Our customers weld frames, flanges and vessels of up to a tonne, and now turn them by crane between passes.
We need a floor-standing welding positioner: a round turntable that turns and tilts the job under power, so that each seam can be welded in a good position.

1. Load: 1,000 kg, with its centre of gravity 200 mm above the table face and 150 mm off the table's axis.
2. Tilt: from level to at least 105° forward, the whole stroke within 60 s.
3. Rotation: endless both ways, 0.1 to 1 rpm, steady within 5%.
4. Both axes hold the job when power fails. Nothing moves by itself when power returns.
5. A job 1,400 mm across must turn freely with the table upright. Level, the table face is at most 1,100 mm high.
6. Customers' clamps have M16 bolts and 18 mm tenons, used out to 450 mm from the centre. Their centring plugs are 60 mm.
7. Welding current up to 500 A, kept out of the bearings. The return lead has a 20 mm eye.
8. Floor space 1.2 by 1.6 m with an empty table, leads and foot control aside. Empty mass under 900 kg.
9. Moved by crane, or by forks of 200 by 50 mm that spread to 900 mm centres. It stands free for setting up, and bolts to four M16 floor anchors for work.
10. Supply: 400 V three-phase, 16 A five-pin socket. Spatter and grinding dust are everywhere; electrics to IP54.
11. The welder controls it by hand beside the job, and by foot.
12. Moving gaps within reach leave 25 mm for a finger (ISO 13854), or are guarded.
13. Sixty a year, at a middle price.
14. We have a general machine and fabrication shop, with foundries, forges, moulders, gear cutters, sheet-metal shops, platers and drive suppliers within reach.

## Design

**1. What a tonne off centre asks**

Rotation must lift 9,810 N × 0.15 m = 1,470 N m; I design for 1,500. For tilt, what counts is how far the load's centre lies from the tilt axis, so the place of that axis comes first.

**2. Where the tilt axis lies**

An axis that crosses the table's centre line asks least torque. With the axis 830 mm above the floor and 152 mm under the table face, the load's lever is √(150² + 352²) = 383 mm, or 3,750 N m. But the upright table's centre then stands only 830 mm high. The tie across the toes reaches 135 mm, which leaves 695 mm, and the job needs 700.

I put the axis 110 mm ahead of the table's centre. Upright, the centre rises to 940 mm and leaves 805 mm. The price is a lever of √(260² + 352²) = 438 mm, or 4,290 N m. With table and cradle I allow 4,700 N m. The table would meet the side plates at about 127° of tilt, so travel ends at 120°.

**3. Two side plates, with the cabinet behind**

A single column would leave the front open, but a load 300 mm to its side twists it with 9,810 × 0.3 = 2,940 N m. Two 12 mm plates in S355, 600 mm apart over their faces, carry a cradle between them. The cabinet closes the rear, and the legs run forward to 1,230 mm from the rear edge.

Two fork tubes, 250 × 80 × 10 mm, cross the base 775 mm apart; each opening is 230 × 60 mm. The front one cuts through both legs, so a 15 mm inner web boxes each leg in. I estimate 8.1 kN at a toe and 220 MPa at the pocket's corners. That is the frame's weakest place, at 355/220 = 1.6 to yield. Each loaded tilt repeats that stress beside a weld, so its fatigue life has to be worked out before release.

**4. Tilting without drift**

A hydraulic cylinder needs a power pack. Over 120° its lever also falls to half at both ends: on a 200 mm crank, 4,700/0.1 = 47 kN. A reducer directly on the pivot would have to give all 4,700 N m. I choose a toothed sector of 360 mm pitch radius and a 15-tooth pinion, 8:1, so the reducer gives 588 N m.

- **Drive:** a 450:1 double worm reducer makes 3,600:1 in all. A 1.1 kW motor gives 7.5 N m. From rest, at an estimated efficiency of 0.215 and 110% torque, that is 7.5 × 3,600 × 0.215 × 1.1 = 6,400 N m. At 2.6°/s a stroke takes 46 s.
- **Teeth:** they carry 4,700/0.36 = 13.1 kN on a 50 mm face, in hardened C45 against 42CrMo4.
- **Pivots:** 60 mm trunnions run in bronze bushes. Gear force and weight load the left one with an estimated 19 kN, or 19,000/(60 × 26) = 12 MPa on the 26 mm of shaft inside the bush. The 2 mm shims leave 0.2 mm of end play at each side.
- **Holding:** the worm locks itself, and a spring-applied brake closes without power.
- **Ends:** adjustable dogs open limit switches. Two degrees later a 50 mm pin meets the end of a groove in the sector. An estimated stall of 9,000 N m with the load behind it gives 13,700/0.225 = 61 kN. At 45 mm from the pin's flange, that bends it at about 220 MPa. Run in at full speed past a failed switch, I estimate 310 MPa, still to be tested. Normalised C45 bar, thick enough for the pin's 108 mm flange, yields at about 275, so the pin must first change to quenched and tempered 42CrMo4.

**5. Turning slowly and endlessly**

A reducer on the spindle itself would need 1,500 N m. A 17-tooth pinion and a 96-tooth wheel, module 5, cut that to 266 N m and let the reducer hang beside the spindle. With 375:1 in the reducer, the whole is 2,118:1. A 0.75 kW motor gives 5.1 × 2,118 × 0.205 = 2,200 N m from rest, again at an estimated efficiency. It has a fan of its own, because it runs at about 7 Hz for 0.1 rpm.

There is no encoder. A vector inverter makes up the slip, which saves a sensor and its cable but leaves steadiness to be proved.

Two 100 × 150 × 32 mm taper roller bearings, 137 mm apart, carry the spindle. A slewing ring would need wide, flat seats on welded parts; these two seats are ground in line in one tube.

**6. A table that fits the customers' clamps**

The table is 1,080 mm across and 24 mm thick. Eight through slots take M16 bolts, and eight grooves, 8 mm deep with ribs under them, take tenons. Both kinds are 18 mm wide and end 510 mm from the centre. The spindle's 60 mm bore takes the plugs.

**7. Keeping 500 A out of the bearings**

A cable to the table would wind up. Two 300 A brushes press on the underside of the table gear. Their holders and the M20 return stud are insulated from the steelwork, so the bearings lead to no return. A 185 mm² cable hangs in a loop between cradle and frame. It bends on only about 85 mm, so I expect it to be a wearing part.

**8. Controls and cables**

Two inverters, contactors and a relay board sit on one mounting plate behind a sealed door. A pendant and a pedal control the motion. The run relay drops out with the main contactor, so a reset starts nothing. Motor and switch cables pass the bulkhead in glands and are clipped along the right plate.

**9. Making sixty a year**

- Frame and cradle: laser-cut plate and sawn sections, welded. This needs no patterns or dies.
- Pivot bores: bored in line after welding, since weld distortion would otherwise misalign them.
- Table: flame-cut, ribs welded on, stress-relieved, then machined.
- Gears: hobbed, with induction-hardened teeth.
- Covers: folded sheet. Washers take up the welded frame's variation in width.
- Bought: geared motors, bearings, seals, brushes, switchgear, pendant box, pedal and fasteners.

**10. Assembly and service**

1. Weld, bore and paint frame and cradle; press in the bushes.
2. Hang the tilt drive on its three spigoted posts, bolt it, and fit pinion and outer bearing.
3. Fit the rotation drive, spindle, brushes, sector and dogs to the cradle.
4. Lower the cradle in, set the shims at its pivots, and push in the trunnions from outside.
5. Fit caps and stop pin, then the table.
6. Install the wired mounting plate, panel, door and cover.
7. Set torque limits and dogs; test the earth.

The table comes off by eight screws from above. Brushes change from below. With bottom cap and locknut off, the spindle lifts out with its gear.

**11. Check against the brief**

1. Load: to be tested, since the torques, 6,400 against 4,700 N m and 2,200 against 1,500, rest on estimated efficiencies. The legs' fatigue life is open.
2. Tilt: met, 120° (at least 105°) in 46 s (at most 60 s).
3. Rotation: endless, 0.1 to 1 rpm. Steadiness is estimated at 3%; to be tested.
4. Holding and restart: worms on both axes and a brake on tilt; to be tested under load.
5. Job and height: met, 805 mm of radius (700 needed) and a face at 982 mm (at most 1,100).
6. Clamping: met, 18 mm slots and grooves to 510 mm (450 needed), and a 60 mm bore.
7. Welding return: two 300 A brushes for 500 A, and an M20 stud for the 20 mm eye; heating and cable life to be tested.
8. Space: met, 1.08 × 1.43 m at the widest point of the tilt (1.2 × 1.6 allowed). Mass: met on an estimate of 740 kg (under 900); to be weighed.
9. Handling: forks met, 230 × 60 mm openings at 775 mm centres for 200 × 50 mm forks at up to 900; anchors met, four 18 mm holes for M16. Crane not shown: a level table overhangs all four lifting lugs, so slinging and balance with it upright have to be worked out. Standing free, an estimated 7° remain to tipping; to be tested.
10. Supply: met, a 10 A breaker behind a 16 A five-pin plug. IP54: to be tested.
11. Pedal: met, its lead of about 3 m reaches round the job. Pendant: missed. Its lead runs about 1.6 m from the rear panel, which reaches the side of a level job but not the front of an upright one; it needs a longer lead.
12. Finger gaps: missed. The cover leaves about 40 mm, the sector 27 at the left plate and the table's ribs 26. But the trip dogs' screw heads pass the right plate at 14 mm, the sector passes the drive's carrier plate at 6 mm and the rim of the pinion's shroud at 5 mm, and its teeth are open outside the pinion's shroud. These places need guards.
13. Price: not costed; it needs quotes at sixty a year, and the buyer's figure for a middle price.

design.py (build123d, millimetres) builds the pieces and their assembly, and ends with product, the parts list, where each made piece names the folder of its shop programs. Its other words: bodies: what moves as one, the first standing still; joins: how the copies of a body hold; joints: a tree, each at 0 in the pose drawn; stops: copies that meet at the end of a range; loops: pins that close a linkage; couples: gears, screws, belts and cables; followers: pushed along until they touch; cables: drawn only; order: each copy with the way it comes from, and how far; show: about six seconds of the product at work; beside: lies by the product; carries: the load of its use; yearly: how many are made in a year; spec: the ratings, loads, sizes and flows of such a product; drives: what moves each axis; tools: tool points with their payload; unit: two parts of one bought reducer or screw. Part 1 of 4:

FILE: design.py
"""Two-axis welding positioner for 1,000 kg: x across the housing, y from the cabinet to the legs, z up."""
import math

from build123d import *


# ---------------------------------------------------------------- axes
PIVOT_Y, PIVOT_Z = 935, 830
TABLE_Y, TABLE_Z = 825, 982
TILT_RANGE = 120  # the table would meet the side plates' front edges at 127
OVERRUN = 2  # from each end of the range to its hard stop
TABLE_TURN = -4

# ---------------------------------------------------------------- frame
HALF, PLATE, SIDE_H, NOSE_R = 300, 12, 856, 58
INNER = HALF - PLATE
LEG_H, HEEL_Y, TOE_Y, TIP_Y, TIP_H = 95, 648, 1140, 1230, 25
FORK_W, FORK_H, FORK_WALL, FORK_R, FORK_YS = 250, 80, 10, 15, (230, 1005)
FLANGE_W, FLANGE_Y = 40, 330
LEG_WEB_T, LEG_WEB_Y = 15, 500  # boxes each leg in; with the front tube's wall it carries 8.1 kN at the toe across the pocket, at 220 MPa
FRONT_TIE_H, FRONT_TIE_TOP, FRONT_TIE_END = 40, 430, 5
PAD_W, PAD_L, ANCHOR_D, ANCHOR_IN, PAD_YS = 100, 80, 18, 72, (440, 1180)  # for M16 floor anchors; unbolted, the worst rated load leaves 7 degrees to tipping
TIE_W, TIE_H, TIE_WALL, TIE_R, TIE_Y = 40, 60, 4, 6, 350
SKIN = 4  # sill, bulkhead and gear guard
SILL_Y, SILL_Z, SILL_R, SILL_DROP = 2, 120, 32, 112
BULKHEAD_Y = 190
FRONT_H, FRONT_UP, FRONT_BACK = 220, 15, 10  # front plate
LUG_Y, LUG_OUT, LUG_Z, LUG_R, LUG_HOLE, LUG_ROOT = 576, 38, 790, 48, 64, 114
FRONT_LUG_Y, FRONT_LUG_Z, FRONT_LUG, FRONT_LUG_R, FRONT_LUG_EYE, FRONT_LUG_HOLE = 712, 752, (78, 120), 40, 32, 50  # the centre of gravity lies between the two pairs of lugs
BAR_HOLE, BAR_HOLE_D = (615, 790), 40
VENT_W = 22
VENTS = [[(264, 546), (336, 462), (240, 398)], [(596, 543), (497, 484), (518, 412)], [(226, 244), (214, 304), (252, 322)], [(252, 322), (301, 250), (238, 156)]]
CLIP_BOLTS = [(393, 714), (337, 547), (416, 459)]
EARTH_STUD, EARTH_BOLT = (437, 196), (569, 45)
CLIP_STUD, CLIP_STUD_L, CLIP_STUD_DIP = (660, 425), 30, 25  # holds the fixed end of the rotation motor's loop, which leaves it so many degrees downward
WELD_GAP = 0.4  # on the diameter of a piece that is welded into a cut hole

# ---------------------------------------------------------------- cover, door and panel
COVER_T, COVER_Z, COVER_L, COVER_DROP, COVER_CORNER = 3, 862, 470, 37, 8
COVER_GAP, COVER_HOLE = 2, 12  # washers, as many as the welded frame's width asks, fill the gap at each bolt
COVER_NOTCH_W, COVER_NOTCH_Y = 2 * (INNER - 2), TIE_Y + TIE_W / 2  # the rotation drive swings out through it with 40 to spare; ISO 13854 asks 25 for a finger
COVER_BOLTS = [(26, 838), (447, 838)]
SHEET = 2
DOOR_Y, DOOR_HALF, DOOR_LOW, DOOR_TOP, DOOR_SIDE, DOOR_OPENS = 30, 286, 390, 817, 22, 95
DOOR_FOOT, DOOR_HEAD, DOOR_HEAD_HALF, DOOR_NOTCH = 18, 14, 240, (44, 20)  # its lower and upper flange, and the notch for the gas spring's stud
HINGE, HINGE_HOLE = (43, 805), 8.2  # the open door passes under the cover's lip
LATCH_Z, LATCH_TURN, TONGUE_L, TONGUE_T = 445, -48, 22, 3.5
DOOR_EARTH, PANEL_EARTH, COVER_EARTH, BULKHEAD_EARTH = (140, 745), (30, 270), (150, 260), (150, 780)  # earth studs
STRUT_DOOR, STRUT_FRAME_Y, STRUT_X, STRUT_STUD = (47, 740), 49, -275, 25  # the gas spring holds the door up, and lies past dead centre when it is shut
STRUT_L, STRUT_STROKE, STRUT_D, STRUT_ROD, STRUT_BODY, STRUT_EYE, STRUT_T, STRUT_END, STRUT_GUIDE = 265, 100, 15, 6, 130, 12, 6, 16, 16
PANEL_Y, PANEL_TOP, PANEL_FLANGE, PANEL_FLANGE_Z = 51, 408, 40, (124, 385)
PANEL_SCREWS, PANEL_GAP, PANEL_SLOT = [(27, 160), (27, 360)], 1.6, 10  # washers fill the gap at each screw, as on the cover; slots let the panel seat first
PANEL_HOLDS = [120 * k for k in range(-2, 3)]  # along both long edges: tabs below, screws above
PANEL_TAB, SILL_SLOT = (30, 6), (36, 5)  # the tabs hook into the sill, and bear on the slots' outer edges
PANEL_TOP_Z, CLINCH_D, CLINCH_L = 401, 7.1, 8  # behind the door, screws draw the panel down onto self-clinching standoffs
CONTROL_Z, SWITCH_X, OPERATOR_XS, OPERATOR_HOLE = 348, -110, (0, 85, 198), 22.3
SWITCH_PLATE, SWITCH_PITCH, SWITCH_HOLE = 64, 48, 10
SOCKET, SOCKET_PITCH, SOCKET_HOLE = (244, 330), 30, 22  # panel cut-out of a size 3A housing
GLAND_X, GLAND_Z, GLAND_HOLE = 250, 182, 20.4
DATA_T, RIVET_IN, RIVET_HOLE = 1, 7, 3.1
WIRING_PLATE, WIRING_PLATE_AT = (240, 168), (-115, 227)
RATING_PLATE, RATING_PLATE_AT = (140, 136), (124, 211)

# ---------------------------------------------------------------- cabinet
CABINET_Y, ROOF_Z = 57, 845  # its front and roof are one folded plate, seam-welded to sill, bulkhead and side plates; with both seals it is IP54
DOORWAY, DOORWAY_Z, PANEL_WAY, PANEL_WAY_Z, WAY_R = (452, 350), 603, (536, 248), 262, 12
DOOR_SEAL_W, DOOR_SEAL_FREE, DOOR_SEAL_WALL, GASKET_W, GASKET_FREE, SEAL_LAND = 16, 29, 1.5, 8, 6, 2  # the shut door squeezes its seal by 4, the panel its gasket by 2
SEAL_CROWN, GASKET_CROWN = SHEET / 2, 0.2  # both are drawn at their free height, from so far under the outer face of the sheet that presses them
CHASSIS_W, CHASSIS_H, CHASSIS_T, CHASSIS_Z, CHASSIS_STAND = 440, 340, 4, DOORWAY_Z, 15
CHASSIS_POSTS = [(x, z) for x in (-205, 205) for z in (-155, 155)]
INVERTERS_AT, INVERTER_PITCH = [(-70, 75), (-155, 75)], 156  # rotation, tilt
SUPPLY_AT, SUPPLY_PITCH = (-140, -105), (84, 64)
RAIL_L, RAIL_PITCH, RAILS = 240, 220, [(95, 110), (95, -125)]
LEAD_CLIP_AT = (205, 70)  # holds the fixed end of the door's earth loop
BOARD_W, BOARD_H, BOARD_T, BOARD_AT, BOARD_STAND = 140, 80, 2, (80, -5), 10
BOARD_HOLES = [(x, y) for x in (-65, 65) for y in (-35, 35)]
BOARD_TERMINALS = {"J1": (-53, -34), "J4": (-34, -34), "J2": (-7, -34), "J6": (19, -34), "J5": (38, -34), "J3": (52, -34)}  # supply, inverter, pendant, main contactor, selector, pedal
BULKHEAD_GLANDS = [(255, 690), (255, 580), (255, 490), (255, 290)]

# ---------------------------------------------------------------- pendant, pedal and plug
PENDANT_L, PENDANT_W, PENDANT_H, PENDANT_R, PENDANT_WALL, LID_H = 190, 90, 70, 6, 3, 11
PENDANT_AT, PENDANT_GLAND_Z, LID_POST_R = (-12, 163), 20, 7
LID_SCREWS = [(x, y) for x in (-87, 87) for y in (-37, 37)]
STOP_AT, KNOB_AT = (-66, 0), (56, 0)
BUTTON_D, BUTTON_HOLE, BUTTONS = 16, 16.2, [(x, y) for x in (-30, -2) for y in (-25, 0, 25)]  # start, stop, rapid; direction, tilt forward, tilt back
PEDAL_AT, PEDAL_TURN, PEDAL_STROKE = (22, -592), 162, 3
PLUG_AT, PLUG_TURN, PLUG_R = (-134, -411), 142, 33

# ---------------------------------------------------------------- pivots
TRUNNION_D, BUSH_D, BUSH_L, BUSH_FLANGE_D, BUSH_FLANGE = 60, 70, 25, 80, 4
GREASE_W, GREASE_DEEP = 5, 1.5  # a groove along the bush, pressed in toward the front, leads grease from the cap to journal and thrust face
BOSS_D, BOSS_SPIGOT, BOSS_L, CRADLE_BOSS_D, CRADLE_SPIGOT = 96, 80, 16, 80, 40
CAP_D, CAP_T, CAP_RECESS, CAP_BOLTS = 110, 10, 56, 96
END_FLOAT, PIVOT_SHIM, TRUNNION_SEAT, TRUNNION_L = 0.2, 2, 40, 70
DRILL_POINT, TRUNNION_NOSE = 0.6, 9  # the trunnion's nose seats in the 118 degree floor that the line-boring leaves
PULLER_HOLES, PULLER_THREAD = 43, (10, 14)  # two M6 that draw a trunnion out

# ---------------------------------------------------------------- cradle
CHEEK_X, CHEEK_T, DECK_Z = 215, 20, 872  # the guard's lid lies 41 under the table, for clamp nuts, and 26 under its ribs, for fingers
DECK_R, DECK_CORNER, DECK_CORNER_R, DECK_NOTCH = 260, (135, -310), 65, 36  # the notch clears the cradle boss and its weld
GUARD_IN, GUARD_H, GUARD_SEAM = 6, 42, 0.6
GUARD_LID_T, GUARD_LID_Y, TAB_W, TAB_T, TAB_X = 3, -130, 20, 8, 115
SHIELD_GAP, SHIELD_BORE = 3, 390  # the shield turns with the gear, over the guard's mouth
CHEEK_TOP = DECK_Z - PLATE - PIVOT_Z
CHEEK = [(-180, CHEEK_TOP), (-180, -60), (-120, -180), (52, -180), (125, -90), (125, 0), (95, CHEEK_TOP)]
CHEEK_TOOLING = [(-160, -40), (-160, 10), (-80, 10)]
SEAT_DEEP, SEAT_ROOM, SEAT_CORNER = 2, 5, 11  # seats that are faced into rolled or welded plate
FLOOR_Z, FLOOR_REAR, FLOOR_FRONT, FLOOR_R, WEB_Y = 690, -15, 180, 112, 160
FLOOR_CLIPS, FLOOR_CLIP_TURNS = [(-170, 40), (-45, 130)], (-15, 135)  # they aim the welding cable to the right, away from the tilt reducer
CHEEK_CLIP, CHEEK_CLIP_DIP = (43, -158), 20  # holds the moving end of the rotation motor's loop
BOX_HALF, BOX_H = CHEEK_X - CHEEK_T, DECK_Z - FLOOR_Z - 2 * PLATE
CRADLE_BOSS_L = INNER - BOSS_L - BUSH_FLANGE - END_FLOAT - PIVOT_SHIM - CHEEK_X
DOG_R, DOG_FOOT_R, DOG_DWELL, DOG_RAMP, DOG_RAMP_L, DOG_STAND = 130, 86, 9, 30, 20, 40  # the ramp lifts the roller 1.3 a degree, to a dwell at 4.5
DOG_SLOT_R, DOG_SCREW, DOG_SETTING = 100, 8, 4  # degrees from the dog's middle to each screw, and that it can be set each way
LIMIT_ANGLES, LIMIT_R, LIMIT_REACH, LIMIT_ROLLER, LIMIT_OPENS, LIMIT_STROKE = (20, 36), 151.5, 20, 12, 2, 6
LIMIT_HOLES = [(-44, -9), (-44, 9)]

# ---------------------------------------------------------------- spindle and table
TABLE_D, TABLE_T, TABLE_BORE = 1080, 24, 60
SLOT_W, SLOT_END, GROOVE_FROM, GROOVE_DEEP, SLOT_FROM, SLOTS = 18, 510, 50, 8, 265, 8
RIB_W, RIB_H, RIB_FROM, RIB_TO = 25, 15, 110, 495
SPIGOT_D, HUB_D, HUB_T, HUB_SEAT, GEAR_BOLTS = 80, 200, 48, 204, 430  # table and gear each sit on the spindle's flange alone
HUB_BOLTS, HUB_SINK, HUB_THREAD = 165, 37, (33, 38)  # the table is screwed on from its face, and comes off by itself
GEAR_CIRCLE, HUB_DOWELS = 174, (0, 180)  # the gear's own screws and dowels, under the table
GEAR_BORE, GEAR_T, SHOULDER_D, SHOULDER_L = 148, 35, 120, 11  # gear and upper seal pass over the bearing's cone
TRACK_W, TRACK_DEEP, TOOLING_D = 40, 1.5, 9  # the brushes' bright track, and the holes that gear blanks are screwed down by
BEARING_D, BEARING_OD, BEARING_T, BEARING_CUP, BEARING_PITCH, BEARING_Z = 100, 150, 32, 24, 137, 855  # 32020
TUBE_D, TUBE_SPIGOT, TUBE_BORE, TUBE_L, TUBE_BOLTS = 180, 170, 138, 192, 165
NIPPLE_WAY, NIPPLE_DOWN = 250, 137  # feeds the room between the bearings, and faces up when the table is upright. The tube is packed full, with 900 g of lithium complex grease NLGI 2
SHIM_T, LOCKNUT_T, TAIL_D, SPINDLE_BORE, SPINDLE_L = 2, 18, 80, 30, 313
BOTTOM_CAP_H, BOTTOM_CAP_FLANGE, BOTTOM_CAP_ROOM, BOTTOM_CAP_FLOOR, BOTTOM_CAP_BOSS = 33, 8, 20, 5, 116
V_RING_GRIP, V_RING_LIP = 0.3, 0.7  # the upper seal, stretched by a tenth, is drawn so far into the spindle and into the face that its lip presses on
SEAL_OD, SEAL_T, SEAL_STOP = 100, 10, 2.5  # DIN 3760, 80 x 100 x 10; the rim that it stops on keeps spatter off it
CUP_SEAT = BEARING_OD - 0.07  # the tight end of P7
TABLE_UNDER = TABLE_Z - TABLE_T
GEAR_Z = TABLE_UNDER + 2 * SEAT_DEEP - HUB_T - GEAR_T
LOWER_BEARING_Z = BEARING_Z - BEARING_PITCH - BEARING_T

# ---------------------------------------------------------------- gears
PRESSURE_ANGLE, HOB_CORNER, BACKLASH = 20, 0.2, 0.12  # the hob's corner in modules; thinning of each gear's teeth
TURN_MODULE, GEAR_TEETH, TURN_PINION_TEETH, TURN_TEETH_Z = 5, 96, 17, (17, 52)
TILT_MODULE, SECTOR_TEETH, TILT_PINION_TEETH, TILT_SHIFT, TILT_TEETH_Z = 6, 120, 15, 0.3, (23, 79)
TURN_CENTRES = TURN_MODULE * (GEAR_TEETH + TURN_PINION_TEETH) / 2
TILT_CENTRES = TILT_MODULE * (SECTOR_TEETH + TILT_PINION_TEETH) / 2
MESH_ANGLE = 45  # angles about the pivot count from the rear horizontal, downward
SECTOR_T, SECTOR_SPAN, SECTOR_HUB_R, SECTOR_SEAT_R = 50, (28.5, 181.5), 60, 220
SECTOR_X = 2 * SEAT_DEEP - CHEEK_X - SECTOR_T  # its outer face passes the side plate at 27, which spares a finger
STOP_R, STOP_GROOVE_W, STOP_GROOVE_DEEP = 225, 54, 14
STOP_D, STOP_L, STOP_FLANGE_D, STOP_FLANGE, STOP_BOLTS = 50, 51, 108, 14, 86
SHROUD_R, SHROUD_T, SHROUD_L, SHROUD_RING, SHROUD_WINDOW = 57, 3, 81, 22, 100  # round the tilt pinion; the sector passes its window with 5 to spare
DRIVE_X, DRIVE_T, DRIVE_R, SPACER_D = -185, 20, 105, 36
DRIVE_POSTS, DRIVE_EAR = [(-100, 100), (-110, -110), (100, -100)], 26
POST_D, POST_L, POST_THREAD, POST_SHIM, POST_WASHER = 25, 11, 36, 1, 6  # the spacers' spigots locate the drive; shims of 0 to 2 set its shaft parallel to the tilt axis
JOURNAL_D, JOURNAL_END, UNIT_PILOT, UNIT_BOLTS, UNIT_FLANGE, GRUB_Z, GRUBS = 50, 158, 110, 138, 14, 34, (0, 120)  # UCFC210
LEAD_IN, JIG_PLAY = 1, 0.2  # registers that are bored through a jig are so much wider; the outer bearing settles on the pinion shaft within it

# Double worm reducers: centres, case radius, width, worm barrel radius, reach to the first stage, bore, spigot, bolt circle, key (width, length), ratios.
# Their main worms have one start and under 5 degrees of lead, so the load can't turn them.
TURN_BOX = dict(centres=90, r=103, wide=130, barrel=45, reach=125, bore=35, spigot=110, bolts=130, key=(10, 70), ratios=(7.5, 50))
TILT_BOX = dict(centres=110, r=120, wide=145, barrel=52, reach=145, bore=42, spigot=130, bolts=165, key=(12, 110), ratios=(7.5, 60))
BOX_HOLES, BOX_THREAD, BOX_THREAD_L = 8, 10, 18
STAGE_CENTRES, STAGE_W, STAGE_R, STAGE_REACH, SLEEVE_OUT, KEY_DEEP, KEY_H = 50, 86, 58, 80, 5, 5, 8
MOTOR_D, MOTOR_L, MOTOR_BODY, MOTOR_FLANGE, MOTOR_GLAND, MOTOR_SHAFT = 156, 290, 175, 120, 66, 40  # IEC frame 80, B14
BRAKE_COWL = 55  # the tilt motor has no fan; 90 of room beyond it lets its cowl or the whole motor come off, and leaves the floor anchor free

# ---------------------------------------------------------------- welding return
BRUSH_D, BRUSH_L, BRUSH_NECK, BRUSH_R, BRUSH_WAY, BRUSH_SPREAD = 32, 40, (20, 4), 165, 208, 12
HOLDER_D, HOLDER_L, HOLDER_FLANGE_D, HOLDER_FLANGE = 40, 79, 50, 2.5
CONTACT_D, CONTACT_T, HOLDER_CAP_DEEP, HOLDER_CAP_FLOOR = 37.5, 2, 12, 3  # the cap clamps the pigtail's disc to the holder; the brush comes out below
INSULATOR_D, INSULATOR_FLANGE_D, INSULATOR_FLANGE, INSULATOR_L = 48, 60, 2.5, 5.8
LINK_T, LINK_R, LINK_TAB, HOLDER_NUT = 6, 29, 45, 7
SPRING_D, SPRING_WIRE, SPRING_COILS, SPRING_FREE = 24, 1.6, 12, 108  # 0.5 N/mm: 38 kPa on a new brush, 26 when it has worn by 20
BRUSH_Z = GEAR_Z + TRACK_DEEP - BRUSH_L - DECK_Z
SPRING_L = BRUSH_Z + HOLDER_L - INSULATOR_FLANGE - HOLDER_FLANGE
LINK_HALF = BRUSH_R * math.sin(math.radians(BRUSH_SPREAD))
STUD_AT, STUD_D, STUD_COLLAR_D, STUD_COLLAR, STUD_IN, STUD_OUT = (30, 70), 20, 40, 10, 34, 76  # M20 in copper, a 630 A size of DIN 46200
STUD_BUSH_D, STUD_BUSH_FLANGE_D, STUD_BUSH_FLANGE = 28, 50, 3
STUD_WASHER, STUD_SPRING = (21, 37, 3), (20.4, 40, 2.25)  # bore, outside, thickness
RETURN_D, RETURN_CLIP_Y, CLIP_STAND = 24, 208, 12  # the cable, and its clips, which hold it 14 off the plates and their edges
MOTOR_CABLE_D, LIMIT_CABLE_D, EARTH_LEAD_D = 11, 5.5, 4
CLIP, RETURN_CLIP, LEAD_CLIP = (MOTOR_CABLE_D, 24), (RETURN_D, 35), (EARTH_LEAD_D, 12, 4, 12)  # P-clips, each gripping its cable: bore, reach from the bolt; bolt and band, if not M12 and 24
STUD_LUG, LINK_LUG, EARTH_LUG, SMALL_LUG = (20, 40, 6, 26), (12, 40, 6, 26, True), (12, 20, 2, 6.5), (6, 12, 2, 6.5)  # cable lugs: bolt, width, thickness, barrel, angled

# ---------------------------------------------------------------- ISO metric fasteners
PITCH = {3: 0.5, 4: 0.7, 6: 1, 8: 1.25, 10: 1.5, 12: 1.75, 14: 2, 16: 2, 20: 2.5}
CLEAR = {3: 3.4, 4: 4.5, 5: 5.5, 6: 6.6, 8: 9, 10: 11, 12: 13.5, 14: 15.5, 16: 17.5}
COUNTERBORE = {6: (11, 6.5), 10: (18, 11), 12: (20, 13), 16: (26, 17)}
BUTTON_SCREW_HEAD, COUNTERSUNK_HEAD = {5: (9.5, 3), 6: (10.5, 4)}, 2.24  # across and key; in diameters
SOCKET_HEAD = {3: (5.5, 2.5), 4: (7, 3), 6: (10, 5), 8: (13, 6), 10: (16, 8), 12: (18, 10), 16: (24, 14)}
HEXAGON = {3: (5.5, 2, 2.4), 6: (10, 4, 5.2), 8: (13, 5.3, 6.8), 10: (16, 6.4, 8.4), 12: (18, 7.5, 10.8), 14: (21, 8.8, 12.8), 16: (24, 10, 14.8), 20: (30, 12.5, 16)}
WASHER_T, STUD_FOOT = 2.5, 1
DOWEL_D, DOWEL_L, DOWEL_PRESS, DOWEL_SLIP = 12.015, 40, 11.98, 12.1  # m6; pressed into cheek and spindle, while sector and gear slip over them. All four holes are reamed right through.

UP = (Align.CENTER, Align.CENTER, Align.MIN)
DOWN = (Align.CENTER, Align.CENTER, Align.MAX)


def polar(r, angle):
    return r * math.cos(math.radians(angle)), r * math.sin(math.radians(angle))


def ring(d, count, first=0):
    """Points on a bolt circle."""
    return [polar(d / 2, first + 360 * k / count) for k in range(count)]


def grid(across, along):
    return [(x * across / 2, y * along / 2) for x in (-1, 1) for y in (-1, 1)]


def shifted(points, by):
    return [(x + by[0], y + by[1]) for x, y in points]


def about_pivot(r, angle):
    """(y, z) at r from the tilt axis."""
    return shifted([polar(r, 180 + angle)], (PIVOT_Y, PIVOT_Z))[0]


def tangent(point, centre, r, side):
    """Where a line from point touches the circle; side 1 keeps the circle on its left."""
    way = math.degrees(math.atan2(point[1] - centre[1], point[0] - centre[0]))
    return shifted([polar(r, way + side * math.degrees(math.acos(r / math.dist(point, centre))))], centre)[0]


def tip_radius(module, teeth, shift=0):
    return module * (teeth / 2 + 1 + shift)


TILT_PINION = about_pivot(TILT_CENTRES, MESH_ANGLE)
STOP_PIN = about_pivot(STOP_R, MESH_ANGLE)
NOSE_FRONT = tangent((HEEL_Y, LEG_H), (PIVOT_Y, PIVOT_Z), NOSE_R, 1)
FRONT_ANGLE = math.degrees(math.atan2(NOSE_FRONT[1] - LEG_H, NOSE_FRONT[0] - HEEL_Y))
DECK_WAY = math.degrees(math.atan2(DECK_CORNER[1], DECK_CORNER[0]) + math.acos((DECK_R - DECK_CORNER_R) / math.hypot(*DECK_CORNER)))
SECTOR_BOLTS = [polar(r, 180 + a) for r, a in ((105, 50), (105, 85), (110, 137), (105, 165), (170, 66), (160, 102))]
SECTOR_DOWELS = [polar(r, 180 + a) for r, a in ((170, 36), (140, 135))]
SECTOR_TOOLING = [polar(320, 180 + a) for a in (45, 85, 125, 165)]
GROOVE_OVER = OVERRUN - 2 * math.degrees(math.asin((STOP_GROOVE_W - STOP_D) / 4 / STOP_R))
GROOVE_ENDS = 180 + MESH_ANGLE - GROOVE_OVER, 180 + MESH_ANGLE + TILT_RANGE + GROOVE_OVER
SHIELD_SCREWS, HUB_SCREWS = ring(GEAR_BOLTS, 4, 180 / SLOTS), ring(HUB_BOLTS, SLOTS, 180 / SLOTS)
GEAR_SCREWS, GEAR_DOWELS = ([polar(GEAR_CIRCLE / 2, a) for a in range(0, 360, 360 // SLOTS) if (a in HUB_DOWELS) == dowel] for dowel in (False, True))
PANEL_TOP_SCREWS = [(x, PANEL_TOP_Z) for x in PANEL_HOLDS]
DOG_LEAD = DOG_DWELL + DOG_RAMP - math.degrees(math.acos((DOG_R * math.cos(math.radians(DOG_RAMP)) + LIMIT_ROLLER / 2) / (LIMIT_R - LIMIT_REACH + LIMIT_OPENS)))
DOG_ANGLES = [180 + LIMIT_ANGLES[0] - DOG_LEAD, 180 + LIMIT_ANGLES[1] + TILT_RANGE + DOG_LEAD]  # each just opens its switch at the range's end
DOGS = [polar(DOG_SLOT_R, a + k * DOG_SCREW) for a in DOG_ANGLES for k in (-1, 1)]
LIMIT_SCREWS = [shifted([polar(v, 90 + a)], about_pivot(LIMIT_R - u, a))[0] for a in LIMIT_ANGLES for u, v in LIMIT_HOLES]
BRUSHES = [polar(BRUSH_R, BRUSH_WAY + k * BRUSH_SPREAD) for k in (-1, 1)]
TURN_DRIVE_BOLTS = shifted([polar(TURN_BOX["bolts"] / 2, a) for a in (0, 180, 225, 315)], (0, -TURN_CENTRES))  # clear of the gear; a key reaches them through the table's slots
GUARD_TABS = [(s * TAB_X, DECK_CORNER[1] - DECK_CORNER_R + GUARD_IN + SKIN + TAB_W / 2) for s in (1, -1)]
WIRING_RIVETS, RATING_RIVETS = (grid(w - 2 * RIVET_IN, h - 2 * RIVET_IN) for w, h in (WIRING_PLATE, RATING_PLATE))
PANEL_RIVETS = shifted(WIRING_RIVETS, WIRING_PLATE_AT) + shifted(RATING_RIVETS, RATING_PLATE_AT)
SOCKET_SCREWS = shifted([(0, -SOCKET_PITCH / 2), (0, SOCKET_PITCH / 2)], SOCKET)
INVERTER_SCREWS = [(x, y + k * INVERTER_PITCH / 2) for x, y in INVERTERS_AT for k in (-1, 1)]
SUPPLY_SCREWS = shifted(grid(*SUPPLY_PITCH), SUPPLY_AT)
RAIL_SCREWS = [(x + k * RAIL_PITCH / 2, y) for x, y in RAILS for k in (-1, 1)]
SPACER_L = INNER + DRIVE_X - DRIVE_T - POST_SHIM
FRONT_CLIP = (STUD_AT[0] - RETURN_CLIP[1], RETURN_CLIP_Y)
STRUT_OPEN = shifted([polar(math.dist(STRUT_DOOR, HINGE), math.degrees(math.atan2(STRUT_DOOR[1] - HINGE[1], STRUT_DOOR[0] - HINGE[0])) - DOOR_OPENS)], HINGE)[0]
STRUT_FRAME = STRUT_FRAME_Y, STRUT_OPEN[1] - math.sqrt(STRUT_L ** 2 - (STRUT_FRAME_Y - STRUT_OPEN[0]) ** 2)  # the end of its stroke stops the door
DOOR_NOTCH_Z = round(STRUT_FRAME[1]) - DOOR_NOTCH[1] / 2
LIMIT_DEEP = 9.5  # blind holes for the limit switches


# ================================================================ sketches and profiles
def section(points):
    """Half section of a round piece, from (radius, z) points."""
    with BuildSketch(Plane.XZ) as sketch:
        Polygon(*points, align=None)
    return sketch.sketch


def stepped(z, steps, edge=1, bore=False):
    """(radius, z) points along a row of (diameter, end) steps that starts at z. Outer corners are chamfered by edge."""
    way, r = -1 if bore else 1, steps[0][0] / 2
    points = [(r - way * edge, z), (r, z + edge)]
    for (d, end), (onward, _) in zip(steps, steps[1:]):
        a, b = d / 2, onward / 2
        c = min(edge, abs(b - a))
        corner = [(a, end), (b - way * c, end), (b, end + c)] if way * (b - a) > 0 else [(a, end - c), (a - way * c, end), (b, end)]
        points += corner
    r, end = steps[-1][0] / 2, steps[-1][1]
    points += [(r, end - edge), (r - way * edge, end)]
    return [p for k, p in enumerate(points) if k == 0 or math.dist(p, points[k - 1]) > 1e-6]


def turned(outside, inside=None):
    """Half section between an outside and an inside profile."""
    return section(outside + (inside or [(0, outside[0][1]), (0, outside[-1][1])])[::-1])


def flange(middle, outward, t, r, high):
    """Section of a flange that is folded up from a sheet on z = 0; middle is the point under its outer face."""
    with BuildSketch(Plane(origin=(*middle, 0), x_dir=(*outward, 0), z_dir=(outward[1], -outward[0], 0))) as sketch:
        with Locations((-r - t, r + t)):
            Circle(r + t)
            Circle(r, mode=Mode.SUBTRACT)
        Rectangle(r + t, r + t, align=(Align.MAX, Align.MIN), mode=Mode.INTERSECT)
        with Locations((0, r + t)):
            Rectangle(t, high - r - t, align=(Align.MAX, Align.MIN))
    return sketch.sketch


def tooth_gaps(module, teeth, shift, z, angles=None):
    """The gaps of a hobbed spur gear that has a tooth on +x, as faces at height z: involute flanks, and the fillet that the hob's corner rolls out."""
    alpha, pitch, corner = math.radians(PRESSURE_ANGLE), module * teeth / 2, HOB_CORNER * module
    base, root, tip = pitch * math.cos(alpha), pitch - module * (1.25 - shift), tip_radius(module, teeth, shift) + 0.3
    deep = pitch - root - corner
    aside = math.pi * module / 4 + BACKLASH / 2 - (1.25 * module - corner) * math.tan(alpha) - corner / math.cos(alpha)
    foot = []
    for t in ((math.pi / 2 - alpha) * k / 5 for k in range(6)):
        x, y = root + corner * (1 - math.cos(t)), deep * math.tan(t) + corner * math.sin(t)
        foot.append(polar(math.hypot(x, y), math.degrees(math.atan2(y, x) + (aside - deep * math.tan(t)) / pitch)))
    at_base = (module * (math.pi / 2 - 2 * shift * math.tan(alpha)) + BACKLASH) / (2 * pitch) - math.tan(alpha) + alpha
    low, high = (math.sqrt((r / base) ** 2 - 1) for r in (math.hypot(*foot[-1]), tip))
    flank = foot[-1:] + [polar(base * math.hypot(1, u), math.degrees(at_base + u - math.atan(u))) for u in (low + (high - low) * math.sqrt(k / 6) for k in range(1, 7))]
    with BuildSketch() as gap:
        with BuildLine():
            for points, middle, end in ((foot, root, foot[0]), (flank, tip, flank[-1])):
                Spline(*points)
                Spline(*[(x, -y) for x, y in points])
                ThreePointArc(end, (middle, 0), (end[0], -end[1]))
        make_face()
    return [Pos(0, 0, z) * Rot(0, 0, a) * gap.face() for a in angles or [360 * (k + 0.5) / teeth for k in range(teeth)]]


def deck_outline(inset):
    """A circle round the table gear, drawn out to the rear over its pinion."""
    x, y = DECK_CORNER
    big, small = DECK_R - inset, DECK_CORNER_R - inset
    a, b = polar(big, DECK_WAY), shifted([polar(small, DECK_WAY)], DECK_CORNER)[0]
    with BuildSketch() as sketch:
        with BuildLine():
            ThreePointArc(a, (0, big), (-a[0], a[1]))
            Line((-x, y - small), (x, y - small))
            for side in (1, -1):
                Line((side * a[0], a[1]), (side * b[0], b[1]))
                RadiusArc((side * b[0], b[1]), (side * x, y - small), side * small)
        make_face()
    return sketch.sketch


def hexagon(flats, z=0, turn=0):
    with BuildSketch(Plane.XY.offset(z)) as sketch:
        RegularPolygon(flats / 2, 6, major_radius=False, rotation=turn)
    return sketch.sketch


def side_outline():
    """Side plate and leg in one, with the seats of fork tubes and pivot boss; x of the sketch runs forward."""
    shoulder = (PIVOT_Y - math.sqrt(NOSE_R ** 2 - (SIDE_H - PIVOT_Z) ** 2), SIDE_H)
    with BuildSketch() as sketch:
        with BuildLine():
            Polyline(shoulder, (0, SIDE_H), (0, 0), (TIP_Y, 0), (TIP_Y, TIP_H), (TOE_Y, LEG_H), (HEEL_Y, LEG_H), NOSE_FRONT)
            ThreePointArc(NOSE_FRONT, (PIVOT_Y, PIVOT_Z + NOSE_R), shoulder)
        make_face()
        with Locations(*[(y, 0) for y in FORK_YS]):
            RectangleRounded(FORK_W + WELD_GAP, 2 * FORK_H, FORK_R, mode=Mode.SUBTRACT)
        with Locations((PIVOT_Y, PIVOT_Z)):
            Circle((BOSS_SPIGOT + WELD_GAP) / 2, mode=Mode.SUBTRACT)
        with Locations(BAR_HOLE):
            Circle(BAR_HOLE_D / 2, mode=Mode.SUBTRACT)
    return sketch.sketch


# Drilled holes of the flat pieces: (points, diameter, kind)
SIDE_HOLES = [(COVER_BOLTS, 10, "tap"), ([HINGE] + PANEL_SCREWS, 6, "tap")]
CAP_HOLES = [(shifted(ring(CAP_BOLTS, 4, 45), (PIVOT_Y, PIVOT_Z)), 6, "tap")]  # cut after welding, since the boss's weld lies right behind them
RIGHT_HOLES = SIDE_HOLES + [([EARTH_BOLT], 12, "tap")]
LEFT_HOLES = SIDE_HOLES + [(shifted(ring(STOP_BOLTS, 4, 45), STOP_PIN), 10, "tap")]
UNIT_HOLES = [(shifted(ring(UNIT_BOLTS, 4, 45), TILT_PINION), 14, "tap")]
CHASSIS_HOLES = [(INVERTER_SCREWS + SUPPLY_SCREWS + RAIL_SCREWS + [LEAD_CLIP_AT], 4, "tap"), (shifted(BOARD_HOLES, BOARD_AT), 3, "tap")]
LEFT_CHEEK_HOLES = [(SECTOR_BOLTS, 16, "tap"), (SECTOR_DOWELS, DOWEL_PRESS, "ream")]
RIGHT_CHEEK_HOLES = [(DOGS, 8, "tap"), ([CHEEK_CLIP], 12, "tap")]
FLOOR_HOLES = [(FLOOR_CLIPS, 12, "tap")]
CABINET_HOLES = [(PANEL_TOP_SCREWS, CLINCH_D, "clear")]
FRONT_HOLES = [([FRONT_CLIP], 12, "tap")]

# Profiles of the turned pieces: (outside, inside)
PIVOT_BOSS = stepped(-BOSS_L, [(BOSS_D, 0), (BOSS_SPIGOT, PLATE)]), stepped(-BOSS_L, [(BUSH_D, PLATE)], bore=True)
PIVOT_BUSH = stepped(-BUSH_FLANGE, [(BUSH_FLANGE_D, 0), (BUSH_D + 0.06, BUSH_L)], 0.8), stepped(-BUSH_FLANGE, [(TRUNNION_D + 0.04, BUSH_L)], 0.8, True)  # 0.06 press, which closes the bore to H8
TRUNNION = ([(TRUNNION_D / 2 - TRUNNION_NOSE / DRILL_POINT, -TRUNNION_NOSE), (TRUNNION_D / 2 - 1, -DRILL_POINT), *stepped(0, [(TRUNNION_D - 0.06, TRUNNION_L)])[1:]],  # f7
            stepped(-TRUNNION_NOSE, [(CLEAR[16], TRUNNION_L - COUNTERBORE[16][1]), (COUNTERBORE[16][0], TRUNNION_L)], 0, True))
PIVOT_CAP = stepped(-2, [(BUSH_D - 0.1, 0), (CAP_D, CAP_T)], 0.8), stepped(-2, [(6, CAP_T - 5), (CAP_RECESS, CAP_T)], 0, True)
CRADLE_BOSS = (stepped(-CHEEK_T, [(CRADLE_SPIGOT, 0), (CRADLE_BOSS_D, CRADLE_BOSS_L)]),
               [(8, -CHEEK_T), (8, CRADLE_BOSS_L - TRUNNION_SEAT - DRILL_POINT * (TRUNNION_D / 2 - 8)), (TRUNNION_D / 2, CRADLE_BOSS_L - TRUNNION_SEAT),
                (TRUNNION_D / 2, CRADLE_BOSS_L - 1), (TRUNNION_D / 2 + 1, CRADLE_BOSS_L)])
BEARING_TUBE = (stepped(-TUBE_L, [(TUBE_D, -PLATE), (TUBE_SPIGOT, 0)]),
                stepped(-TUBE_L, [(CUP_SEAT, LOWER_BEARING_Z + BEARING_T - DECK_Z), (TUBE_BORE, BEARING_Z - BEARING_T - DECK_Z), (CUP_SEAT, 0)], bore=True))
BOTTOM_CAP = (stepped(-BOTTOM_CAP_H, [(BOTTOM_CAP_BOSS, -BOTTOM_CAP_ROOM - BOTTOM_CAP_FLOOR), (BEARING_OD - 2, -BOTTOM_CAP_FLANGE), (TUBE_D, 0), (CUP_SEAT - 0.1, 3)], 0.8),
              stepped(-BOTTOM_CAP_H, [(TAIL_D + 2, SEAL_STOP - BOTTOM_CAP_H), (SEAL_OD, -BOTTOM_CAP_ROOM), (TUBE_BORE, 3)], 0.8, True))  # H8 for the seal
SPINDLE_THREAD = (LOWER_BEARING_Z - SHIM_T - LOCKNUT_T - 2 - TABLE_UNDER, LOWER_BEARING_Z + 2 - TABLE_UNDER)  # M100 x 2
SPINDLE_STEPS = [(TAIL_D, SPINDLE_THREAD[0]), (BEARING_D - 0.02, BEARING_Z - BEARING_T - 4 - TABLE_UNDER), (BEARING_D + 0.02, BEARING_Z - TABLE_UNDER),  # g6 below, k6 above
                 (SHOULDER_D, BEARING_Z + SHOULDER_L - TABLE_UNDER), (GEAR_BORE - 0.05, SEAT_DEEP - HUB_T), (HUB_D, SEAT_DEEP), (SPIGOT_D - 0.05, TABLE_T)]
SPINDLE = stepped(-SPINDLE_L, SPINDLE_STEPS, 1.5), stepped(-SPINDLE_L, [(SPINDLE_BORE, -40), (TABLE_BORE, TABLE_T)], 0, True)
TURN_PINION = stepped(-TURN_BOX["wide"] - 3, [(TURN_BOX["bore"] - 0.03, SLEEVE_OUT), (45, TURN_TEETH_Z[0]), (2 * tip_radius(TURN_MODULE, TURN_PINION_TEETH), TURN_TEETH_Z[1])]), None
TILT_PINION_SHAFT = stepped(-TILT_BOX["wide"] - 3, [(TILT_BOX["bore"] - 0.03, SLEEVE_OUT), (55, TILT_TEETH_Z[0]), (2 * tip_radius(TILT_MODULE, TILT_PINION_TEETH, TILT_SHIFT), TILT_TEETH_Z[1]),
                                                    (60, 104), (JOURNAL_D - 0.02, JOURNAL_END)]), None
SPACER = stepped(-POST_L, [(POST_D - 0.02, 0), (SPACER_D, SPACER_L), (POST_D - 0.02, SPACER_L + POST_L)]), [(7, -POST_L), (7, SPACER_L + POST_L)]  # g6
STOP = stepped(-STOP_L, [(STOP_D, 0), (STOP_FLANGE_D, STOP_FLANGE)]), None
HOLDER = stepped(HOLDER_FLANGE - HOLDER_L, [(HOLDER_D, 0), (HOLDER_FLANGE_D, HOLDER_FLANGE)], 0.8), stepped(HOLDER_FLANGE - HOLDER_L, [(BRUSH_D + 0.2, HOLDER_FLANGE)], 0.5, True)
INSULATOR = stepped(-INSULATOR_L, [(INSULATOR_D, 0), (INSULATOR_FLANGE_D, INSULATOR_FLANGE)], 0.5), stepped(-INSULATOR_L, [(HOLDER_D + 0.2, INSULATOR_FLANGE)], 0.5, True)
STUD = stepped(-STUD_COLLAR - STUD_IN, [(STUD_D, -STUD_COLLAR), (STUD_COLLAR_D, 0), (STUD_D, STUD_OUT)]), None
STUD_BUSH = stepped(-INSULATOR_L, [(STUD_BUSH_D, 0), (STUD_BUSH_FLANGE_D, STUD_BUSH_FLANGE)], 0.5), stepped(-INSULATOR_L, [(STUD_D + 0.5, STUD_BUSH_FLANGE)], 0.5, True)
END_THREAD = {12: (26, 32), 16: (32, 38)}  # in the pinion shafts: thread and drilled depth
TUBE_THREAD, NIPPLE_THREAD = (15, 19), 8
NIPPLE_SEAT = Plane((*polar(TUBE_D / 2, NIPPLE_WAY), -NIPPLE_DOWN), x_dir=(0, 0, 1), z_dir=(*polar(1, NIPPLE_WAY), 0))


# ================================================================ frame
def make_right_side_plate():
    with BuildPart() as plate:
        extrude(side_outline(), PLATE)
        with BuildSketch():  # vents beside the tilt motor
            for points in VENTS:
                SlotArc(Edge.make_three_point_arc(*points), VENT_W)
            with Locations(*CLIP_BOLTS, EARTH_STUD):
                Circle(CLEAR[12] / 2)
        extrude(amount=PLATE, mode=Mode.SUBTRACT)
        for points, d, _ in RIGHT_HOLES + CAP_HOLES:
            with Locations(*points):
                Hole(d / 2)
        with Locations(*LIMIT_SCREWS):
            Cylinder(2, LIMIT_DEEP, align=UP, mode=Mode.SUBTRACT)
    return plate.part


def make_left_side_plate():
    with BuildPart() as plate:
        extrude(side_outline(), PLATE)
        for points, d, _ in LEFT_HOLES + CAP_HOLES + UNIT_HOLES + [([STOP_PIN], STOP_D + WELD_GAP, "cut")]:
            with Locations(*points):
                Hole(d / 2)
        with Locations(Location((*TILT_PINION, 0), (180, 0, 0))):  # these four, bored from the tilt axis, fix the tilt gears' centres
            CounterSinkHole((UNIT_PILOT + JIG_PLAY) / 2, (UNIT_PILOT + JIG_PLAY) / 2 + LEAD_IN, counter_sink_angle=90)
        with Locations(*[(x, y, PLATE) for x, y in shifted(DRIVE_POSTS, TILT_PINION)]):
            CounterSinkHole(POST_D / 2, POST_D / 2 + LEAD_IN, counter_sink_angle=90)
    return plate.part


def hollow_section(w, h, wall, r, length):
    with BuildPart() as tube:
        with BuildSketch(Plane.YZ):
            RectangleRounded(w, h, r)
            RectangleRounded(w - 2 * wall, h - 2 * wall, r - wall, mode=Mode.SUBTRACT)
        extrude(amount=length / 2, both=True)
    return tube.part


def make_fork_tube():
    return hollow_section(FORK_W, FORK_H, FORK_WALL, FORK_R, 2 * HALF)


def make_top_tie():
    return hollow_section(TIE_W, TIE_H, TIE_WALL, TIE_R, 2 * INNER)


def make_leg_flange():
    with BuildPart() as bar:
        Box(TOE_Y - FLANGE_Y, FLANGE_W, LEG_H - FORK_H, align=(Align.MIN, Align.CENTER, Align.CENTER))
    return bar.part


def make_leg_web():
    """The leg's inner wall; it bridges the front tube, and stands on the foot pad."""
    with BuildPart() as web:
        with BuildSketch():
            Polygon((LEG_WEB_Y, 0), (FORK_YS[1], 0), (FORK_YS[1], PLATE), (TIP_Y, PLATE), (TIP_Y, TIP_H), (TOE_Y, LEG_H), (LEG_WEB_Y, LEG_H), align=None)
            with Locations((FORK_YS[1], 0)):
                RectangleRounded(FORK_W + WELD_GAP, 2 * FORK_H, FORK_R, mode=Mode.SUBTRACT)
        extrude(amount=LEG_WEB_T)
    return web.part


def make_front_tie():
    """Stands on edge across the toes of both legs."""
    half = [(HALF, 0), (HALF, FRONT_TIE_END), (FRONT_TIE_TOP / 2, FRONT_TIE_H)]
    with BuildPart() as tie:
        with BuildSketch():
            Polygon(*half, *[(-x, y) for x, y in half[::-1]], align=None)
        extrude(amount=PLATE)
    return tie.part


def make_foot_pad():
    with BuildPart() as pad:
        with BuildSketch() as outline:
            Rectangle(PAD_W, PAD_L, align=(Align.MIN, Align.CENTER))
            fillet(outline.vertices().group_by(Axis.X)[-1], 15)
            with Locations((ANCHOR_IN, 0)):
                Circle(ANCHOR_D / 2, mode=Mode.SUBTRACT)
        extrude(amount=PLATE)
    return pad.part


def make_sill():
    with BuildPart() as sill:
        with Locations((0, SILL_R + SKIN)):
            Box(2 * INNER, BULKHEAD_Y - SILL_Y - SILL_R - SKIN, SKIN, align=(Align.CENTER, Align.MIN, Align.MIN))
        extrude(flange((0, 0), (0, -1), SKIN, SILL_R, SILL_DROP), INNER, both=True)
        with Locations(*[(x, PANEL_Y - SILL_Y) for x in PANEL_HOLDS]):
            Box(*SILL_SLOT, SKIN, align=(Align.CENTER, Align.MIN, Align.MIN), mode=Mode.SUBTRACT)
    return sill.part


def make_bulkhead():
    with BuildPart() as wall:
        with Locations((0, FORK_H)):
            Box(2 * INNER, COVER_Z - COVER_T - FORK_H, SKIN, align=(Align.CENTER, Align.MIN, Align.MIN))
        for points, d in ((shifted(CHASSIS_POSTS, (0, CHASSIS_Z)), CLEAR[6]), (BULKHEAD_GLANDS, GLAND_HOLE)):
            with Locations(*points):
                Hole(d / 2)
    return wall.part


def make_cabinet_front():
    with BuildPart() as front:
        with BuildSketch():
            with Locations((0, SILL_Z)):
                Rectangle(2 * INNER, ROOF_Z - 2 * SKIN - SILL_Z, align=(Align.CENTER, Align.MIN))
            for size, z in ((DOORWAY, DOORWAY_Z), (PANEL_WAY, PANEL_WAY_Z)):
                with Locations((0, z)):
                    RectangleRounded(*size, WAY_R, mode=Mode.SUBTRACT)
        extrude(amount=SKIN)
        extrude(flange((0, ROOF_Z), (0, 1), SKIN, SKIN, BULKHEAD_Y - CABINET_Y), INNER, both=True)
        with Locations(*PANEL_TOP_SCREWS):
            Hole(CLINCH_D / 2)
    return front.part


def make_front_plate():
    with BuildPart() as plate:
        Box(2 * INNER, FRONT_H, PLATE, align=(Align.CENTER, Align.MIN, Align.MIN))
        with Locations(STUD_AT):
            Hole((STUD_BUSH_D + WELD_GAP) / 2)
        with Locations(FRONT_CLIP):
            Hole(6)
    return plate.part


def make_front_lug():
    with BuildPart() as lug:
        with BuildSketch() as outline:
            Rectangle(*FRONT_LUG, align=(Align.MIN, Align.CENTER))
            fillet(outline.vertices().group_by(Axis.X)[-1], FRONT_LUG_R)
            with Locations((FRONT_LUG_EYE, 0)):
                Circle(FRONT_LUG_HOLE / 2, mode=Mode.SUBTRACT)
        extrude(amount=PLATE)
    return lug.part


def make_lifting_lug():
    eye = (LUG_OUT, 0)
    low = tangent((0, -LUG_ROOT), eye, LUG_R, 1)
    with BuildPart() as lug:
        with BuildSketch():
            with BuildLine():
                Polyline((LUG_OUT, LUG_R), (0, LUG_R), (0, -LUG_ROOT), low)
                ThreePointArc(low, (LUG_OUT + LUG_R, 0), (LUG_OUT, LUG_R))
            make_face()
            with Locations((LUG_OUT + 1, 0)):
                Circle(LUG_HOLE / 2 - 1, mode=Mode.SUBTRACT)
        extrude(amount=PLATE)
    return lug.part


def make_pivot_boss():
    with BuildPart() as boss:
        revolve(turned(*PIVOT_BOSS), Axis.Z)
    return boss.part

def make_pivot_bush():
    with BuildPart() as bush:
        revolve(turned(*PIVOT_BUSH), Axis.Z)
        with Locations((0, 0, -BUSH_FLANGE)):
            Box(TRUNNION_D / 2 + GREASE_DEEP, GREASE_W, BUSH_FLANGE + BUSH_L, align=(Align.MIN, Align.CENTER, Align.MIN), mode=Mode.SUBTRACT)
    return bush.part


def make_trunnion():
    with BuildPart() as pin:
        revolve(turned(*TRUNNION), Axis.Z)
        with Locations(*[(x, y, TRUNNION_L) for x, y in ring(PULLER_HOLES, 2)]):
            Cylinder(3, PULLER_THREAD[0], align=DOWN, mode=Mode.SUBTRACT)
            Cylinder(2.5, PULLER_THREAD[1], align=DOWN, mode=Mode.SUBTRACT)
    return pin.part


def make_pivot_cap():
    with BuildPart() as cap:
        revolve(turned(*PIVOT_CAP), Axis.Z)
        with Locations(*[(x, y, CAP_T) for x, y in ring(CAP_BOLTS, 4, 45)]):
            CounterBoreHole(CLEAR[6] / 2, COUNTERBORE[6][0] / 2, COUNTERBORE[6][1])
    return cap.part


# ================================================================ cover, door and panel
def make_top_cover():
    side, bend = HALF + COVER_GAP + COVER_T, 2 * COVER_T
    with BuildPart() as cover:
        with BuildSketch():
            with Locations((0, bend - COVER_T)):
                Rectangle(2 * (side - bend), COVER_L + COVER_T - bend, align=(Align.CENTER, Align.MIN))
            with Locations((0, COVER_L)):
                RectangleRounded(COVER_NOTCH_W, 2 * (COVER_L - COVER_NOTCH_Y), 20, mode=Mode.SUBTRACT)
        extrude(amount=COVER_T)
        extrude(flange((0, -COVER_T), (0, -1), COVER_T, COVER_T, COVER_DROP), INNER - 2, both=True)
        for way in (1, -1):
            extrude(flange((way * side, (COVER_CORNER + COVER_L) / 2), (way, 0), COVER_T, COVER_T, COVER_DROP), (COVER_L - COVER_CORNER) / 2, both=True)
        with Locations(*[Location((0, y, COVER_Z - z), (0, 90, 0)) for y, z in COVER_BOLTS]):
            Hole(COVER_HOLE / 2)
    return cover.part


def make_door():
    bend = 2 * SHEET
    low, high = DOOR_LOW + bend, DOOR_TOP - bend
    with BuildPart() as door:
        with Locations((0, low)):
            Box(2 * (DOOR_HALF - bend), high - low, SHEET, align=(Align.CENTER, Align.MIN, Align.MIN))
        with Locations((0, LATCH_Z)):
            Hole(OPERATOR_HOLE / 2)
        extrude(flange((0, DOOR_LOW), (0, -1), SHEET, SHEET, DOOR_FOOT), DOOR_HALF - bend - 1, both=True)
        extrude(flange((0, DOOR_TOP), (0, 1), SHEET, SHEET, DOOR_HEAD), DOOR_HEAD_HALF, both=True)
        for way in (1, -1):
            extrude(flange((way * DOOR_HALF, (low + 1 + high) / 2), (way, 0), SHEET, SHEET, DOOR_SIDE), (high - low - 1) / 2, both=True)
        with Locations(Location((0, HINGE[1], HINGE[0] - DOOR_Y), (0, 90, 0))):
            Hole(HINGE_HOLE / 2)
        with BuildSketch(Plane.YZ.offset(DOOR_HALF)):
            with Locations((DOOR_NOTCH_Z, DOOR_SIDE)):
                SlotOverall(*DOOR_NOTCH)
        extrude(amount=-SHEET, mode=Mode.SUBTRACT)
    return door.part


def seal_band(way, start, end, z=0):
    """A band round an opening of the cabinet, between two distances from its edge."""
    with BuildSketch(Plane.XY.offset(z)) as band:
        for out, mode in ((end, Mode.ADD), (start, Mode.SUBTRACT)):
            RectangleRounded(way[0] + 2 * out, way[1] + 2 * out, WAY_R + out, mode=mode)
    return band.sketch


def make_door_seal():
    """A hollow profile, at its free height."""
    wall, end = DOOR_SEAL_WALL, SEAL_LAND + DOOR_SEAL_W
    with BuildPart() as seal:
        extrude(seal_band(DOORWAY, SEAL_LAND, end), DOOR_SEAL_FREE)
        fillet(seal.edges().group_by(Axis.Z)[-1], 0.4 * DOOR_SEAL_W)
        extrude(seal_band(DOORWAY, SEAL_LAND + wall, end - wall, wall), DOOR_SEAL_FREE - 0.4 * DOOR_SEAL_W - 2 * wall, mode=Mode.SUBTRACT)
    return seal.part


def make_panel_gasket():
    """A foam strip, at its free height."""
    with BuildPart() as gasket:
        extrude(seal_band(PANEL_WAY, SEAL_LAND, SEAL_LAND + GASKET_W), GASKET_FREE)
    return gasket.part


def make_control_panel():
    low, high = PANEL_FLANGE_Z
    with BuildPart() as panel:
        with BuildSketch():
            with Locations((0, SILL_Z)):
                Rectangle(2 * (INNER - PANEL_GAP - 2 * SHEET), PANEL_TOP - SILL_Z, align=(Align.CENTER, Align.MIN))
            with Locations(*[(x, SILL_Z) for x in PANEL_HOLDS]):
                Rectangle(*PANEL_TAB, align=(Align.CENTER, Align.MAX))
            for points, d in (([(x, CONTROL_Z) for x in OPERATOR_XS], OPERATOR_HOLE), ([(-GLAND_X, GLAND_Z), (GLAND_X, GLAND_Z)], GLAND_HOLE), (PANEL_TOP_SCREWS, CLEAR[5]),
                              ([(SWITCH_X, CONTROL_Z)], SWITCH_HOLE), (shifted(grid(SWITCH_PITCH, SWITCH_PITCH), (SWITCH_X, CONTROL_Z)), CLEAR[4]), (PANEL_RIVETS, RIVET_HOLE), (SOCKET_SCREWS, CLEAR[3])):
                with Locations(*points):
                    Circle(d / 2, mode=Mode.SUBTRACT)
            with Locations(SOCKET):
                RectangleRounded(SOCKET_HOLE, SOCKET_HOLE, 1, mode=Mode.SUBTRACT)
        extrude(amount=SHEET)
        for way in (1, -1):
            extrude(flange((way * (INNER - PANEL_GAP), (low + high) / 2), (way, 0), SHEET, SHEET, PANEL_FLANGE), (high - low) / 2, both=True)
        with BuildSketch(Plane.YZ):
            with Locations(*[(z, PANEL_Y + SHEET - y) for y, z in PANEL_SCREWS]):
                SlotOverall(PANEL_SLOT, CLEAR[6], rotation=90)
        extrude(amount=INNER, both=True, mode=Mode.SUBTRACT)
    return panel.part


def data_plate(size, rivets):
    with BuildPart() as plate:
        with BuildSketch():
            RectangleRounded(*size, 3)
            with Locations(*rivets):
                Circle(RIVET_HOLE / 2, mode=Mode.SUBTRACT)
        extrude(amount=DATA_T)
    return plate.part


def make_wiring_plate():
    return data_plate(WIRING_PLATE, WIRING_RIVETS)


def make_rating_plate():
    return data_plate(RATING_PLATE, RATING_RIVETS)


def make_mounting_plate():
    with BuildPart() as plate:
        with BuildSketch():
            RectangleRounded(CHASSIS_W, CHASSIS_H, 6)
        extrude(amount=CHASSIS_T)
        for points, d, _ in CHASSIS_HOLES + [(CHASSIS_POSTS, CLEAR[6], "cut")]:
            with Locations(*points):
                Hole(d / 2)
    return plate.part


def make_relay_board():
    with BuildPart() as board:
        Box(BOARD_W, BOARD_H, BOARD_T, align=UP)
        with Locations(*BOARD_HOLES):
            Hole(1.6)
    return board.part


def lid_room(z):
    """The room in the pendant, between its four screw posts."""
    with BuildSketch(Plane.XY.offset(z)) as room:
        Rectangle(PENDANT_L - 2 * PENDANT_WALL, PENDANT_W - 2 * PENDANT_WALL)
        with Locations(*[(x + math.copysign(LID_POST_R, x), y + math.copysign(LID_POST_R, y)) for x, y in LID_SCREWS]):
            RectangleRounded(4 * LID_POST_R, 4 * LID_POST_R, LID_POST_R, mode=Mode.SUBTRACT)
        fillet([v for v in room.vertices() if abs(v.X) > PENDANT_L / 2 - PENDANT_WALL - 0.1 or abs(v.Y) > PENDANT_W / 2 - PENDANT_WALL - 0.1], 4.5)
    return room.sketch


def make_pendant_lid():
    with BuildPart() as lid:
        with BuildSketch():
            RectangleRounded(PENDANT_L, PENDANT_W, PENDANT_R)
        extrude(amount=LID_H)
        extrude(lid_room(0), LID_H - PENDANT_WALL, mode=Mode.SUBTRACT)
        with Locations(STOP_AT, KNOB_AT):
            Hole(OPERATOR_HOLE / 2)
        with Locations(*BUTTONS):
            Hole(BUTTON_HOLE / 2)
        with Locations(*[(x, y, LID_H) for x, y in LID_SCREWS]):
            CounterSinkHole(CLEAR[4] / 2, 4.5, counter_sink_angle=90)
    return lid.part


# ================================================================ cradle
def make_deck():
    with BuildPart() as deck:
        extrude(deck_outline(0), PLATE)
        for side, align in ((1, Align.MIN), (-1, Align.MAX)):
            with Locations((side * CHEEK_X, PIVOT_Y - TABLE_Y - DECK_NOTCH)):
                Box(DECK_R, DECK_R, PLATE, align=(align, Align.MIN, Align.MIN), mode=Mode.SUBTRACT)
        Hole((TUBE_SPIGOT + WELD_GAP) / 2)
        with Locations((0, -TURN_CENTRES)):
            Hole((TURN_BOX["spigot"] + JIG_PLAY) / 2)
        with Locations(*BRUSHES):
            Hole((INSULATOR_D + WELD_GAP) / 2)
        with Locations(*TURN_DRIVE_BOLTS):
            Hole(CLEAR[10] / 2)
    return deck.part


def make_gear_guard():
    with BuildPart() as guard:
        extrude(deck_outline(GUARD_IN), GUARD_H)
        extrude(deck_outline(GUARD_IN + SKIN), GUARD_H, mode=Mode.SUBTRACT)
        with Locations((0, DECK_CORNER[1])):  # the seam
            Box(GUARD_SEAM, DECK_CORNER_R, GUARD_H, align=(Align.CENTER, Align.MAX, Align.MIN), mode=Mode.SUBTRACT)
    return guard.part


def make_guard_lid():
    """Closes the guard over the rotation pinion; it comes off for greasing."""
    with BuildPart() as lid:
        with BuildSketch():
            add(deck_outline(0))
            Circle(DECK_R - GUARD_IN - SKIN, mode=Mode.SUBTRACT)
            with Locations((0, GUARD_LID_Y)):
                Rectangle(2 * DECK_R, 2 * DECK_R, align=(Align.CENTER, Align.MIN), mode=Mode.SUBTRACT)
        extrude(amount=GUARD_LID_T)
        with Locations(*[(x, y, GUARD_LID_T) for x, y in GUARD_TABS]):
            CounterSinkHole(CLEAR[4] / 2, 4.5, counter_sink_angle=90)
    return lid.part


def make_guard_tab():
    with BuildPart() as tab:
        Box(TAB_W, TAB_W, TAB_T)
        Hole(2)
    return tab.part


def cheek(holes):
    with BuildPart() as plate:
        with BuildSketch():
            Polygon(*CHEEK, align=None)
            Circle((CRADLE_SPIGOT + WELD_GAP) / 2, mode=Mode.SUBTRACT)
        extrude(amount=CHEEK_T)
        for points, d, _ in holes:
            with Locations(*points):
                Hole(d / 2)
    return plate.part


def cheek_seat():
    """The sector's seat on the left cheek; it runs out over the cheek's lower edges."""
    first, last = (180 + a for a in SECTOR_SPAN)
    r, hub = SECTOR_SEAT_R + 2 * SEAT_CORNER, SECTOR_HUB_R - SEAT_ROOM
    corners = [[polar(radius, angle + side * math.degrees(math.asin(SEAT_ROOM / radius))) for angle, side in ((first, -1), (last, 1))] for radius in (hub, r)]
    with BuildSketch() as seat:
        with BuildLine():
            for (a, b), radius in zip(corners, (hub, r)):
                ThreePointArc(a, (0, -radius), b)
            for a, b in zip(*corners):
                Line(a, b)
        make_face()
        fillet(seat.vertices(), SEAT_CORNER)
    return seat.sketch


def make_left_cheek():
    with BuildPart() as plate:
        add(cheek(LEFT_CHEEK_HOLES + [(CHEEK_TOOLING, TOOLING_D, "clear")]))
        extrude(cheek_seat(), SEAT_DEEP, dir=(0, 0, 1), mode=Mode.SUBTRACT)
    return plate.part


def make_right_cheek():
    return cheek(RIGHT_CHEEK_HOLES)
